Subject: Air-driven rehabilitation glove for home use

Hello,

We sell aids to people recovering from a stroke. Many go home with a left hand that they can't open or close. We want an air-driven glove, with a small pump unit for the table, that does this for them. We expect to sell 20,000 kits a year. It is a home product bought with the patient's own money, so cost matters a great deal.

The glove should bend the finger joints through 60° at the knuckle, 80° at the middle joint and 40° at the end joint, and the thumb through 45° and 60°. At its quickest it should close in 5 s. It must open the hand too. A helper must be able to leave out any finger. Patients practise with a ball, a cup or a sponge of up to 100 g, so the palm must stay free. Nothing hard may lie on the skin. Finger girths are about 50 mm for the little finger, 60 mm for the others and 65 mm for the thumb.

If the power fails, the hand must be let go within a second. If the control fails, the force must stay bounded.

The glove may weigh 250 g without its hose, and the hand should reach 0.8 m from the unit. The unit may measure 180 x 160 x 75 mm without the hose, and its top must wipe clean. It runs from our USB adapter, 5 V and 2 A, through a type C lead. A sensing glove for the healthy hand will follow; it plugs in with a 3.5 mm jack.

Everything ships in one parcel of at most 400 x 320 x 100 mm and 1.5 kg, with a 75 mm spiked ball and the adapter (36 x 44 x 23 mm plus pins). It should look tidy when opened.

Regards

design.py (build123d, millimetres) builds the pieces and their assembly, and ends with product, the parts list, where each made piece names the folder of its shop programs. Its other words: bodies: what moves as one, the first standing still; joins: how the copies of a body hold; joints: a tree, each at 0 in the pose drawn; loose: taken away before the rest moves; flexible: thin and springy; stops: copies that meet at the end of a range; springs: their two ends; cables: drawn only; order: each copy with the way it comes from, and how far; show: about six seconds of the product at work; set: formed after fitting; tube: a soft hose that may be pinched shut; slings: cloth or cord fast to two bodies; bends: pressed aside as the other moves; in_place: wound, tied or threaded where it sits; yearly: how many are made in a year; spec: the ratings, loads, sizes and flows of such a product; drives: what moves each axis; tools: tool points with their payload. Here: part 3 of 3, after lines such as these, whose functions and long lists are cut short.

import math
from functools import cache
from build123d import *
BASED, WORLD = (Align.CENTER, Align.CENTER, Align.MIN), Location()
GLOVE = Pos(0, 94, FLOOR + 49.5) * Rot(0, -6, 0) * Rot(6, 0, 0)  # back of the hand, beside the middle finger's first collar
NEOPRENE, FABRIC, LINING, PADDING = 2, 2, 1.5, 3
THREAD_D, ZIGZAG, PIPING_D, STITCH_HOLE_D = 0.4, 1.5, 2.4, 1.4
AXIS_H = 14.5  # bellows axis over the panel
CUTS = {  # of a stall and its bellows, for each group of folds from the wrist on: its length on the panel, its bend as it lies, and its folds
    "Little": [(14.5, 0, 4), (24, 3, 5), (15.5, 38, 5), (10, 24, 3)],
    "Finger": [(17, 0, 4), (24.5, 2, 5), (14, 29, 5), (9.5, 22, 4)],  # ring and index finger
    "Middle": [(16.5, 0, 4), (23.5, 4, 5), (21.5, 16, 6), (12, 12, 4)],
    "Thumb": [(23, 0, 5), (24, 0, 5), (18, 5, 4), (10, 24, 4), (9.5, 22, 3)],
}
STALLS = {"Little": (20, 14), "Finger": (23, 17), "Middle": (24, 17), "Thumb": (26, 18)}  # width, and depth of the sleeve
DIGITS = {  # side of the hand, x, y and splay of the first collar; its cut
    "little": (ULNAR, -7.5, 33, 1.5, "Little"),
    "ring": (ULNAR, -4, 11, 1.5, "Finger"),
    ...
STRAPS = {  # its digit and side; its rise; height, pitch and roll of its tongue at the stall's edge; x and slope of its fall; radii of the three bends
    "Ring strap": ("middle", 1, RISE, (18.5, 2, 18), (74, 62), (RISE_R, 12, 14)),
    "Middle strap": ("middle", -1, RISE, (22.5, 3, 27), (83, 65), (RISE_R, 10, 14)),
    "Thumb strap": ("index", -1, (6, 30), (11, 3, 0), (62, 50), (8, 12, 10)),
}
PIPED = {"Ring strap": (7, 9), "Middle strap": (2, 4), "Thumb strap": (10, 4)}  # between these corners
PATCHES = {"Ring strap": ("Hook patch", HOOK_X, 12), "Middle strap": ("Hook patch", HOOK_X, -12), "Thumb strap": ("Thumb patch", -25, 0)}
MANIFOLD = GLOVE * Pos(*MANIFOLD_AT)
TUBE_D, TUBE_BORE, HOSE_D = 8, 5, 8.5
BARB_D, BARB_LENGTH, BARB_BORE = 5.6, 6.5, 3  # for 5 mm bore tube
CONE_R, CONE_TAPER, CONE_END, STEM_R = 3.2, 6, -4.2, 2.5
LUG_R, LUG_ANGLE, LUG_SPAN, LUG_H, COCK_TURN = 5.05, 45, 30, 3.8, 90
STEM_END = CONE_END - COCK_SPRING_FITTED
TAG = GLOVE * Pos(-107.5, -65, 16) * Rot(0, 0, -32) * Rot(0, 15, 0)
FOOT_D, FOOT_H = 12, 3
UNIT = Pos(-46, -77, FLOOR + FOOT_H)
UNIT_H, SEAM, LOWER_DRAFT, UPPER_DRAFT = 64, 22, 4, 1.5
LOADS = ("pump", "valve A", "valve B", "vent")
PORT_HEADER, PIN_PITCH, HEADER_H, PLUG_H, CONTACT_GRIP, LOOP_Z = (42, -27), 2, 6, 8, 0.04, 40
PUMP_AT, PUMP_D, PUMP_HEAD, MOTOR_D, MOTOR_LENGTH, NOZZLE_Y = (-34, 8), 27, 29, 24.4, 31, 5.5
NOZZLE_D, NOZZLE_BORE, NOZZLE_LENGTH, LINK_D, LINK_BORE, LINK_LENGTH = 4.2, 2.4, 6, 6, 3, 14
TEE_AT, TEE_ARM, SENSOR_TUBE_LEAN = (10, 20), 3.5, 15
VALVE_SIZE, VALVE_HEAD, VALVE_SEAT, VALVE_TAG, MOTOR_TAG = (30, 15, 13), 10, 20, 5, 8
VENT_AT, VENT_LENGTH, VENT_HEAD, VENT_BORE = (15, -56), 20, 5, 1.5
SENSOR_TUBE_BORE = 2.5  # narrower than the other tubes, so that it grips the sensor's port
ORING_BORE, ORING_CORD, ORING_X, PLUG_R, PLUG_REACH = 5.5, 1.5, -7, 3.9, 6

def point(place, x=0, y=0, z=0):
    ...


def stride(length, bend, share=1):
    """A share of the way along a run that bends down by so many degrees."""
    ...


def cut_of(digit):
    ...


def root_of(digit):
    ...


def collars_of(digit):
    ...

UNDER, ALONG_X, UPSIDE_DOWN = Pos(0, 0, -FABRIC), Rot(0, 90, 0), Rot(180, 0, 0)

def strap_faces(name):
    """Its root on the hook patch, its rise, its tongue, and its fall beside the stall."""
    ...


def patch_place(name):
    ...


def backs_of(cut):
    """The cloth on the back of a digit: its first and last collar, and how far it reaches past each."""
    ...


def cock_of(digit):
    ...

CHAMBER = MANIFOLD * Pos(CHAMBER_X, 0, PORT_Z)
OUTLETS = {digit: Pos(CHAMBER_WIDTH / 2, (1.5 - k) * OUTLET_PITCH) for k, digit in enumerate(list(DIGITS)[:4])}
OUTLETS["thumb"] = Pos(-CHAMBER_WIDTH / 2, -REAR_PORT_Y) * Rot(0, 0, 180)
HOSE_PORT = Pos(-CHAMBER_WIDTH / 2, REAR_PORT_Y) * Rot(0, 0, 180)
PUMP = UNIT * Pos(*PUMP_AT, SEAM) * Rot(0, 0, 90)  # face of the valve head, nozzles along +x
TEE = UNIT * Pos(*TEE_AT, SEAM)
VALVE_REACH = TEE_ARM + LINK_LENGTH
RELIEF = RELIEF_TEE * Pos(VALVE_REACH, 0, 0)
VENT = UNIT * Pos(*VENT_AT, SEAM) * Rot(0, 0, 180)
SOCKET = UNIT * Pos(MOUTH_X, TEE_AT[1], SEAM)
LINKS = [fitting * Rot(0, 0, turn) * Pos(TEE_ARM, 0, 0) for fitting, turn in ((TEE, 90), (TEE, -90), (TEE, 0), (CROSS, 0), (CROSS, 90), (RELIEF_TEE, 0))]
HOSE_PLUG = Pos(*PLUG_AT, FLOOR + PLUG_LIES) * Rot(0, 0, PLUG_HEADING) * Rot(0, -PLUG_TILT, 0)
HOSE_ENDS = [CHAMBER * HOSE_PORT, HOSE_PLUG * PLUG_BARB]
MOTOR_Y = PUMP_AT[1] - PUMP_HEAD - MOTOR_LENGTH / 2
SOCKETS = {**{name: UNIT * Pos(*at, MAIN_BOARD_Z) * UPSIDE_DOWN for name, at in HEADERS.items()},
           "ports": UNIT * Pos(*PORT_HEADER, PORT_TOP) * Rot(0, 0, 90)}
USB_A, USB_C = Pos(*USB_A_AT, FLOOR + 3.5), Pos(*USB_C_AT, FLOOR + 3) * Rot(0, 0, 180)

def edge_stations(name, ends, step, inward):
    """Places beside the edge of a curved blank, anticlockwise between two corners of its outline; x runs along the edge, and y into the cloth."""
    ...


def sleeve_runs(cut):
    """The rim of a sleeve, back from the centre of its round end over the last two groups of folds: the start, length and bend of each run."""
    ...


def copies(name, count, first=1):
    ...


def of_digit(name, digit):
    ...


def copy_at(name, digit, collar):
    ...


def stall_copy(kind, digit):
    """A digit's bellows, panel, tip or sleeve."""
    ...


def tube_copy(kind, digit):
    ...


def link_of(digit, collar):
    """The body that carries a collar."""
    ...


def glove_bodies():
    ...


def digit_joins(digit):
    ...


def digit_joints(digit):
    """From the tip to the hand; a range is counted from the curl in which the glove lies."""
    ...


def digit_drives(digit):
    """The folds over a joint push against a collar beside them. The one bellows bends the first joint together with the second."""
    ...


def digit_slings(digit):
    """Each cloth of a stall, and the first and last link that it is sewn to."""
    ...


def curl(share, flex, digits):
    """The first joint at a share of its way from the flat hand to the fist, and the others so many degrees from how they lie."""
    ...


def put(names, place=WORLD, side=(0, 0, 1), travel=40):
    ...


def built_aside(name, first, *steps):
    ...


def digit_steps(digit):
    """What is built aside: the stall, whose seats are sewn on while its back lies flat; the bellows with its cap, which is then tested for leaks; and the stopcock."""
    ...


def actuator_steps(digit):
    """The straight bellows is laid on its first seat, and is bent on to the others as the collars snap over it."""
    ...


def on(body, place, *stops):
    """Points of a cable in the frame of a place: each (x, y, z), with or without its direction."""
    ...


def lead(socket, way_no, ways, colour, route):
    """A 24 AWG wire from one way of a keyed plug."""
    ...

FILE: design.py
def slack(x, start, turn, width, way_no):
    """A service loop under the main board: out along y, round a half circle, and back."""
    out, z = math.copysign(1, turn - start), LOOP_Z - 1.5 * way_no
    return on("tray", UNIT, (x, start, z - 2, 0, out, 0), (x, turn, z, 0, out, 0), (x + width / 2, turn + out * width / 2, z, 1, 0, 0), (x + width, turn, z, 0, -out, 0))


def box_stitch(name):
    """The seam that fixes a hook patch under the end of its strap."""
    stops = [patch_place(name) * place for place in edge_stations(PATCHES[name][0], (0, 0), 2 * ZIGZAG, THREAD_D)]
    return {"d": THREAD_D, "finish": "#a03010 fabric", "through": [stop for place in stops for stop in on("hand", place, (0, 0, FABRIC / 2 + PADDING + THREAD_D / 2))]}


def piping(name):
    """A dark cord along the outer edge of a strap."""
    stops = edge_stations(name, PIPED[name], 2 * PIPING_D, -PIPING_D / 2)
    return {"d": PIPING_D, "finish": "#2a2a2c fabric", "through": [["hand", point(strap_faces(name)[0] * place)] for place in stops]}


def overlock(digit):
    """The zigzag seam that joins a sleeve to the back of its stall, out along one side, round the tip and back."""
    cut, last = cut_of(digit), len(collars_of(digit)) - 1
    half, runs, home = (STALLS[cut][0] + THREAD_D) / 2, sleeve_runs(cut)[:-1], collars_of(digit)[-1] * UNDER * UPSIDE_DOWN
    side = [(last - (n + (k > count / 2)) // 2, start * stride(length, bend, k / count))
            for n, (start, length, bend) in enumerate(runs) for count in [round(length / ZIGZAG)] for k in range(1, count + 1)]
    turns = round(math.pi * half / ZIGZAG)
    stops = [*((collar, place * Pos(0, half)) for collar, place in reversed(side)), *((last, runs[0][0] * Rot(0, 0, 180 * k / turns) * Pos(0, half)) for k in range(turns + 1)),
             *((collar, place * Pos(0, -half)) for collar, place in side)]
    return {"d": THREAD_D, "finish": "#e06010 fabric",
            "through": [[link_of(digit, collar), point(home * place, 0, 0, ZIGZAG * (-1) ** k)] for k, (collar, place) in enumerate(stops)]}


SEAMS = [*(seam(name) for name in STRAPS for seam in (box_stitch, piping)), *(overlock(digit) for digit in DIGITS)]
# Hose and USB lead are packed unplugged: in use the hose's plug snaps on to the air socket, and the lead joins the adapter to the USB socket
HOSE = {"d": HOSE_D, "finish": "black rubber", "through": [  # 1 m of silicone hose, 5 mm bore, coiled twice round the glove
    *on("hand", HOSE_ENDS[0], (0.5, 0, 0, 1, 0, 0), (8, 0, 0, 1, 0, 0)),
    *on("hand", WORLD, (-112, 125, 57.5), (-121.5, 112.5, 52.5), (-121, 91.5, 45), (-116.5, 71, 42.5), (-106.5, 51, 39), (-89.5, 34.5, 30.5), (-66.5, 23.5, 30.5),
        (-46, 19, 42), (-24.5, 18, 57), (-1.5, 19, 65.5), (16, 26, 69), (30.5, 41, 73.5), (37.5, 61.5, 83), (39.5, 86, 86), (36.5, 109.5, 86.5), (28.5, 132, 85),
        (15, 146.5, 79), (-2, 153, 76.5), (-23, 154.5, 71.5), (-43.5, 153.5, 57.5), (-60.5, 150.5, 40.5)),
    *on("tray", WORLD, (-79.5, 150, 25.5), (-103, 146.5, 12), (-119.5, 121.5, 6.5), (-118, 98, 9.5), (-119, 76, 9.5), (-118, 44, 6.5), (-99, 26.5, 6.5), (-74, 24, 7),
        (-52, 23, 14), (-34.5, 20, 28.5), (-18.5, 18.5, 45.5), (8.5, 18, 56), (36, 19, 58.5), (62.5, 27, 61), (86, 39, 65), (104, 52.5, 68.5), (120, 71.5, 59),
        (121.5, 83, 41.5), (112.5, 92, 22.5), (95, 103, 12.5)),
    *on("tray", HOSE_ENDS[1], (8, 0, 0, -1, 0, 0), (0.5, 0, 0, -1, 0, 0))]}
USB_LEAD = {"d": 3.2, "finish": "white plastic", "through": [
    *on("tray", USB_C, (22, 0, 0, 1, 0, 0)),
    *on("tray", WORLD, (62, -84, 5), (49, -93, 12), (47, -108, 25), (55, -109, 39), (76, -103, 41), (100, -101, 40), (116, -105, 41), (122, -94, 44), (112, -82, 46), (94, -80, 47),
        (86, -72, 58), (94, -58, 70), (108, -46, 70), (126, -50, 67), (131, -64, 67), (117, -70, 60), (96, -72, 52), (70, -77, 47), (58, -94, 46), (72, -111, 45), (98, -114, 41),
        (114, -128, 33), (104, -143, 30), (84, -147, 31), (69, -147, 24), (66, -144, 12.5), (78, -142, 6)),
    *on("tray", USB_A, (-7, 0, 0, 1, 0, 0))]}
MOTOR_END = MOTOR_Y - MOTOR_LENGTH / 2 - 2.5
VALVE_ENDS = [TEE_AT[1] + side * (VALVE_REACH + VALVE_SIZE[0] + 2) for side in (1, -1)]
VENT_END = VENT_AT[0] - VENT_LENGTH - 2
COLOURS = ("red", "black", "yellow", "blue")
LEADS = [  # each lies in a loop, so that the upper shell lifts 70 mm before its plugs are pulled
    *(lead("pump", k, 2, colour, slack(-18, -38, -8, 12, k) + on("tray", UNIT, (-8, -42, 32 - 9 * k), (-19, -54, SEAM + side * MOTOR_TAG),
                                                                 (PUMP_AT[0] + 1, MOTOR_END, SEAM + side * MOTOR_TAG, -1, 0, 0)))
      for k, (colour, side) in enumerate(zip(COLOURS, (1, -1)))),
    *(lead(name, k, 2, colour, slack(*loop, k) + on("tray", UNIT, (TEE_AT[0] + side * VALVE_TAG, over, 38), (TEE_AT[0] + side * VALVE_TAG, end, SEAM + 0.25, 0, 0, -1)))
      for name, end, loop, over in (("valve A", VALVE_ENDS[0], (2, 38, 22, 12), 63), ("valve B", VALVE_ENDS[1], (-3.5, -38, -2, 16), -23))
      for k, (colour, side) in enumerate(zip(COLOURS, (1, -1)))),
    *(lead("vent", k, 2, colour, slack(1, -38, -6, 8, k + 2) + on("tray", UNIT, (9, -34, 36 - 1.5 * k), (VENT_END, VENT_AT[1] + side * VALVE_TAG, 33),
                                                                 (VENT_END, VENT_AT[1] + side * VALVE_TAG, SEAM + 0.25, 0, 0, -1)))
      for k, (colour, side) in enumerate(zip(COLOURS, (1, -1)))),
    *(lead("supply", k, 4, colour, slack(16, -38, -2, 18, k) + on("tray", UNIT, (41, -20 + k, 40 - 1.5 * k))
           + on("tray", SOCKETS["ports"], ((k - 1.5) * PIN_PITCH, 0, PLUG_H, 0, 0, -1)))
      for k, colour in enumerate(COLOURS)),
]

MANIFOLD_FIXINGS, BOARD_FIXINGS = copies("Small screw", 2, len(DIGITS) + 1), copies("Small screw", 4, len(DIGITS) + 3)
PATCH_COPIES = dict(zip(STRAPS, (*copies("Hook patch", 2), "Thumb patch-1")))
FINGERS = list(DIGITS)[:4]
LIFT, FLEX = 90, 12
TIP_KG, WORK_BAR, STALL_BAR = 0.1, 0.8, 1
# At 80 kPa, and at the relief valve's 90: 13 N of thrust, 15.5 mm over the middle of the panel, on the open hand (0.3 N m about the wearer's joint).
# The stretched folds leave 0.04 to 0.18 N m in the fist, and vacuum opens with 0.09 to 0.12; one rating stands for all
RATED_NM, PEAK_NM = 0.2, 0.23
BELLOWS, STALL_CLOTHS = [f"{cut} bellows" for cut in CUTS], [name for cut in CUTS for name in (*backs_of(cut), f"{cut} sleeve")]

MADE = {  # material, finish
    "Carton": ("card", "#a9bde0 card"), "Tray": ("PS", "#c4c2b8 plastic"),
    **{name: ("fabric", "black fabric") for name in ("Hand panel", "Cuff", "Cuff tape", "Hook patch", "Thumb patch")},
    **{name: ("fabric", "#f07818 fabric") for name in (*STRAPS, *STALL_CLOTHS)}, **{name: ("LDPE", "black plastic") for name in BELLOWS},
    "Collar": ("PA6", "#2a2a2c plastic"), "Collar seat": ("PP", "#2a2a2c plastic"), "Inlet cap": ("HDPE", "black plastic"),
    "Stopcock body": ("acetal (POM)", "white plastic"), "Stopcock plug": ("HDPE", "white plastic"), "Stopcock spring": ("stainless steel 304", "stainless steel"),
    "Direction tag": ("PET", "white plastic"),
    **{name: ("ABS", "black plastic") for name in ("Manifold base", "Manifold cover", "Distributor", "Distributor lid", "Pump clamp", "Valve strap")},
    "Lower shell": ("ABS", "#f58220 plastic"), "Upper shell": ("ABS", "#f58220 plastic"), "Panel": ("acrylic", "#2c2c34 plastic"),
    "Main board": ("FR4", "green plastic"), "Port board": ("FR4", "green plastic"), "Key spring": ("stainless steel 304", "nickel"),
    "Pump sleeve": ("foam", "dark grey foam"), "Valve pad": ("foam", "dark grey foam"), "Air socket": ("acetal (POM)", "white plastic"), "Hose plug": ("acetal (POM)", "black plastic"),
}
GRADES = {**dict.fromkeys(BELLOWS, "polyolefin elastomer, 75 Shore A, modulus 12 MPa"), "Panel": "smoked grey, 20% transmission"}
PUMP_NAME = "diaphragm air pump 5 V 7 W, 4 L/min, +100 and -50 kPa"
BOUGHT = {  # name, material, finish, grams
    "Pump head": (PUMP_NAME, "ABS", "#d8d8d0 plastic", 17), "Pump motor": (PUMP_NAME, "steel DC01", "zinc steel", 48),
    "Solenoid valve": ("three-port solenoid air valve 5 V 1.5 W", "steel DC01", "zinc steel", 16),
    "Vent valve": ("normally open solenoid air valve 5 V 0.5 W", "steel DC01", "zinc steel", 10),
    "Pressure sensor": ("board pressure sensor -100 to +100 kPa, 5 V, analogue", "PC", "black plastic", 0.4),
    "Hose ferrule": ("crimped hose ferrule 9 mm", "brass C260", "nickel", 0.5),
    "Tee": ("barbed tee 4 mm", "PP", "white plastic", 0.5), "Cross": ("barbed cross 4 mm", "PP", "white plastic", 0.6),
    "Relief valve": ("pop-off air relief valve 90 kPa, one 4 mm barb, exhausts to air", "acetal (POM)", "white plastic", 2),
    "Display": ("four-digit LED display 0.56 inch CC56-12GWA", "PC", "black plastic", 8),
    "USB socket": ("USB type C socket, 6 pins", "stainless steel 304", "stainless steel", 0.5), "Mirror jack": ("3.5 mm jack socket PJ-320D", "PA6", "black plastic", 0.6),
    "Load header": ("JST PH header, 2 ways", "PA6", "white plastic", 0.2), "Load plug": ("JST PH plug, 2 ways", "PA6", "white plastic", 0.1),
    "Supply header": ("JST PH header, 4 ways", "PA6", "white plastic", 0.3), "Supply plug": ("JST PH plug, 4 ways", "PA6", "white plastic", 0.2),
    "USB C plug": ("USB lead, type C plug", "PVC", "white plastic", 3), "USB A plug": ("USB lead, type A plug", "PVC", "white plastic", 6),
    "Adapter": ("USB mains adapter 5 V 2 A", "PC", "white plastic", 36), "Ball": ("spiked massage ball 75 mm", "PVC", "#0a8fdc plastic", 45),
    "Edge binding": ("fold-over binding tape 14 mm", "fabric", "#3a3a3c fabric", 1.5), "Cuff binding": ("fold-over binding tape 14 mm", "fabric", "#3a3a3c fabric", 0.8),
}

product = {
    "name": "Pneumatic hand rehabilitation glove kit",
    "yearly": 20000,
    "pieces": {
        **{name: {"folder": name.lower().replace(" ", "_"), "material": material, "finish": finish, **({"flexible": True} if name in (*BELLOWS, *STALL_CLOTHS, "Direction tag") else {}),
                  **({"set": True} if name in BELLOWS else {}), **({"grade": GRADES[name]} if name in GRADES else {})}
           for name, (material, finish) in MADE.items()},
        **{name: {"bought": sold_as, "material": material, "finish": finish, "grams": grams} for name, (sold_as, material, finish, grams) in BOUGHT.items()},
        **{tube_copy(kind, digit)[:-2]: {"bought": "polyurethane air tube 8 x 5", "material": "TPU", "finish": "black plastic", "tube": TUBE_D}
           for kind in ("feed", "branch") for digit in DIGITS},
        **{name: {"bought": "silicone air tube 6 x 3", "material": "silicone", "finish": "#e8e8e0 rubber", "tube": LINK_D}
           for name in ("Pressure tube", "Suction tube", "Vent tube", "Link tube")},
        "Sensor tube": {"bought": f"silicone air tube {LINK_D} x {SENSOR_TUBE_BORE}", "material": "silicone", "finish": "#e8e8e0 rubber", "tube": LINK_D},
        "Screw": {"bought": "TAPPING 2.9x9.5"}, "Small screw": {"bought": "TAPPING 2.2x6.5"}, "Washer": {"bought": "ISO7089 M3"},
        "O-ring": {"bought": f"ORING {ORING_BORE}x{ORING_CORD}"}, "Foot": {"bought": f"FOOT {FOOT_D}x{FOOT_H}"},
    },
    "bodies": {"tray": [], **glove_bodies()},
    "joins": [
        ["Tray-1", "Carton-1", "rests"],
        *([loose, "Tray-1", "rests"] for loose in ("Ball-1", "Adapter-1", "USB A plug-1", "USB C plug-1", "Hose plug-1", *copies("Foot", 4))),
        *([piece, "Hand panel-1", "sew"] for piece in ("Edge binding-1", "Cuff binding-1", "Manifold base-1")), ["Cuff binding-1", "Cuff-1", "sew"], ["Cuff tape-1", "Cuff-1", "sew"],
        *(join for name, hooks in PATCH_COPIES.items() for join in (
            [hooks, f"{name}-1", "sew"], [hooks, "Hand panel-1", "sew"], [f"{name}-1", stall_copy("panel", STRAPS[name][0]), "sew"])),
        *(join for digit in DIGITS for join in digit_joins(digit)),
        ["Direction tag-1", tube_copy("feed", "thumb"), "glue"], ["Distributor lid-1", "Distributor-1", "weld"],
        ["Panel-1", "Upper shell-1", "glue"], *([foot, "Lower shell-1", "glue"] for foot in copies("Foot", 4)),
        *([f"Valve pad-{k}", f"Valve strap-{k}", "glue"] for k in (1, 2, 3)),
        *([part, "Main board-1", "solder"] for part in ("Display-1", *copies("Key spring", 5), *copies("Load header", len(LOADS)), "Supply header-1")),
        *([part, "Port board-1", "solder"] for part in ("USB socket-1", "Mirror jack-1", "Pressure sensor-1", "Supply header-2")),
        *([f"{kind} plug-{k}", f"{kind} header-{k}", "press"] for kind, count in (("Load", len(LOADS)), ("Supply", 2)) for k in range(1, count + 1)),
        ["Pump sleeve-1", "Pump head-1", "press"],
        *([tube, end, "press"] for tube, ends in {
            "Pressure tube-1": ("Pump head-1", "Solenoid valve-1"), "Suction tube-1": ("Pump head-1", "Solenoid valve-2"),
            "Link tube-1": ("Tee-1", "Solenoid valve-1"), "Link tube-2": ("Tee-1", "Solenoid valve-2"),
            "Link tube-3": ("Tee-1", "Cross-1"), "Link tube-4": ("Cross-1", "Air socket-1"), "Vent tube-1": ("Cross-1", "Vent valve-1"),
            "Link tube-5": ("Cross-1", "Tee-2"), "Link tube-6": ("Tee-2", "Relief valve-1"), "Sensor tube-1": ("Tee-2", "Pressure sensor-1")}.items() for end in ends),
    ],
    "joints": [
        {"name": "lift", "type": "slide", "on": "tray", "moves": "hand", "at": point(GLOVE), "axis": [0, 0, 1], "range": [0, LIFT], "loose": True},
        *(joint for digit in DIGITS for joint in digit_joints(digit)),
    ],
    "stops": [{"joint": f"{digit} cock", "at": at, "between": [of_digit("Stopcock plug", digit), of_digit("Stopcock body", digit)]} for digit in DIGITS for at in (0, COCK_TURN)],
    "springs": [{"copy": of_digit("Stopcock spring", digit), "from": ["hand", point(cock_of(digit), 0, 0, CONE_END)],
                 "to": [f"{digit} cock plug", point(cock_of(digit), 0, 0, STEM_END)]} for digit in DIGITS],
    "slings": [*(sling for digit in DIGITS for sling in digit_slings(digit)), *([f"{name}-1", "hand", f"{digit} proximal"] for name, (digit, *_) in STRAPS.items())],
    # The last collar and its seat bend the end of the soft bellows along with them
    "bends": [[stall_copy("bellows", digit), copy_at(name, digit, len(collars_of(digit)) - 1)] for digit in FINGERS for name in ("Collar", "Collar seat")],
    "drives": [drive for digit in DIGITS for drive in digit_drives(digit)],
    "tools": [{"on": stall_copy("tip", digit), "at": point(collars_of(digit)[-1] * UNDER, 4, 0, -STALLS[cut_of(digit)][1]), "payload_kg": TIP_KG}
              for digit in DIGITS],
    # One rail: 5 V, 2 A from the adapter, by the USB lead to the port board (2 A slow fuse), and by the four-wire lead to the main board.
    # Pump 1.4 A: MOSFET Q1, pump lead. Valves A and B, 0.3 A, one at a time: Q2 and Q3, valve leads. Vent valve 0.1 A: Q4, vent lead. Controller, display, lamps and buzzer 0.1 A.
    # Inputs: five touch keys on springs; the mirror jack by the third wire; the pressure sensor by the fourth, which stops the pump at the level's pressure, 80 kPa at most.
    # The vent valve is shut only while Q4 is on: the power key, the pause key, the controller's watchdog and a loss of supply all let the air out of the glove.
    # Before the hand closes, the controller opens it until the sensor reads the room's pressure.
    # Vent valve and relief valve each have their own branch of the glove line and their own mouth to the room, so either works whatever the other does.
    "cables": [HOSE, USB_LEAD, *LEADS, *SEAMS],
    # The seats are sewn on like buttons; all other seams of the cloth are done before bellows, collars and manifold go on.
    "order": [
        *(step for digit in DIGITS for step in digit_steps(digit)),
        built_aside("air chamber", "Distributor-1", put("Distributor lid-1", CHAMBER, travel=8),
                    *(put(tube_copy("feed", digit), CHAMBER * OUTLETS[digit], (1, 0, 0), 10) for digit in DIGITS), put("Direction tag-1", TAG, (1, 0, 0), 12),
                    put("Hose ferrule-1", HOSE_ENDS[0], (1, 0, 0), 10)),
        built_aside("manifold", "Manifold base-1", put("@air chamber", MANIFOLD, travel=20), put("Manifold cover-1", MANIFOLD, travel=20),
                    put(MANIFOLD_FIXINGS, MANIFOLD, (0, 0, -1), 25),
                    *(put(name, cock_of(digit), (1, 0, 0), 10) for digit in DIGITS for name in (f"@{digit} stopcock", tube_copy("branch", digit)))),
        built_aside("cuff", "Cuff-1", {"put": ["Cuff binding-1"], "in_place": "opened"}, put("Cuff tape-1", travel=5)),
        *(built_aside(name.lower(), f"{name}-1", put(hooks, GLOVE, (0, 0, -1), 10)) for name, hooks in PATCH_COPIES.items()),
        built_aside("glove", "Hand panel-1", {"put": ["Edge binding-1"], "in_place": "opened"}, put("@cuff", side=(0, -1, -0.3), travel=40),
                    *(put(f"@{digit} stall", root_of(digit), travel=40) for digit in ("thumb", *FINGERS)),
                    *({"put": [f"@{name.lower()}"], "in_place": "threaded"} for name in STRAPS),
                    *(step for digit in DIGITS for step in actuator_steps(digit)), put("@manifold", GLOVE, (-1, 0, 0.06), 10)),
        built_aside("air set", ["Pump head-1", "Pump motor-1"], put("Pump sleeve-1", PUMP, (-1, 0, 0), 60),
                    put("Pressure tube-1", PUMP, (1, 0, 0), 10), put("Suction tube-1", PUMP, (1, 0, 0), 10),
                    *(put(f"Solenoid valve-{k}", side=(1, 0, 0), travel=10) for k in (1, 2))),
        built_aside("glove line", "Tee-1", *(put(f"Link tube-{k + 1}", LINKS[k], (1, 0, 0), 10) for k in range(3)),
                    *(put(name, TEE, (1, 0, 0), 10) for name in ("Cross-1", "Link tube-4", "Air socket-1")),
                    *(put(name, TEE, (0, 1, 0), 10) for name in ("Link tube-5", "Tee-2", "Sensor tube-1")),
                    *(put(name, RELIEF, (1, 0, 0), 10) for name in ("Link tube-6", "Relief valve-1")),
                    put("Vent tube-1", TEE, (0, -1, 0), 10), put("Vent valve-1", VENT, (1, 0, 0), 10)),
        built_aside("air circuit", "@air set", put("@glove line", TEE, (1, 0, 0), 20)),
        built_aside("port board", "Port board-1", put(["USB socket-1", "Mirror jack-1", "Pressure sensor-1", "Supply header-2"], travel=10)),
        built_aside("main board", "Main board-1", put(["Display-1", *copies("Key spring", 5)], travel=10),
                    put([*copies("Load header", len(LOADS)), "Supply header-1"], side=(0, 0, -1), travel=10)),
        built_aside("lid", "Upper shell-1", put("Panel-1", travel=10), put("@main board", side=(0, 0, -1), travel=45), put(BOARD_FIXINGS, side=(0, 0, -1)),
                    put([*copies("Load plug", len(LOADS)), "Supply plug-1"], side=(0, 0, -1))),
        built_aside("plug", "Hose plug-1", put("O-ring-1", HOSE_PLUG, (-1, 0, 0), 10), put("Hose ferrule-2", HOSE_ENDS[1], (1, 0, 0), 10)),
        *(built_aside(f"valve strap {k}", f"Valve strap-{k}", put(f"Valve pad-{k}", side=(0, 0, -1), travel=10)) for k in (1, 2, 3)),
        built_aside("pump unit", "Lower shell-1", put("@port board"), put("@air circuit", travel=50), put("Pump clamp-1"), *(put(f"@valve strap {k}") for k in (1, 2, 3)),
                    put(copies("Screw", 10)), put("Supply plug-2"), put("@lid", travel=50), put(copies("Screw", 4, 11), side=(0, 0, -1), travel=60),
                    put(copies("Foot", 4), side=(0, 0, -1), travel=10)),
        {"put": ["Carton-1"]}, put("Tray-1", travel=70), put("@pump unit", travel=70), put(["USB A plug-1", "USB C plug-1"], travel=70), put("Adapter-1", travel=70),
        put("Ball-1", travel=70), put("@plug", travel=70), put("@glove", travel=90),
    ],
    "show": [
        {"move": {"lift": LIFT}, "seconds": 0.8}, {"move": curl(0, -FLEX, DIGITS), "seconds": 1},
        {"move": {**curl(0.9, FLEX, FINGERS), **curl(0.1, -FLEX, ["thumb"])}, "seconds": 1.5}, {"move": curl(0, -FLEX, DIGITS), "seconds": 1.3},
        {"move": {"index cock": COCK_TURN}, "seconds": 0.5}, {"move": {**curl(0.9, FLEX, FINGERS[:3]), **curl(0.6, FLEX, ["thumb"])}, "seconds": 1.4}],
    "spec": {
        "grams": 1050,
        "volts": 5, "watts": 10,
        "loads": [{"in": name, "bar": STALL_BAR} for name in ("Distributor-1", "Air socket-1", of_digit("Inlet cap", "middle"))],
        "flows": [{"of": "air", "bar": WORK_BAR, "in": point(CHAMBER * HOSE_PORT, BARB_LENGTH - 1), "out": point(collars_of("index")[-1], 0, 0, AXIS_H),
                   "open": {"index cock": 0}, "shut": {"index cock": COCK_TURN}, "bore": 2.5},
                  {"of": "air", "bar": WORK_BAR, "in": point(SOCKET, -1), "out": point(VENT, VENT_LENGTH + 4), "bore": VENT_BORE}],
    },
}
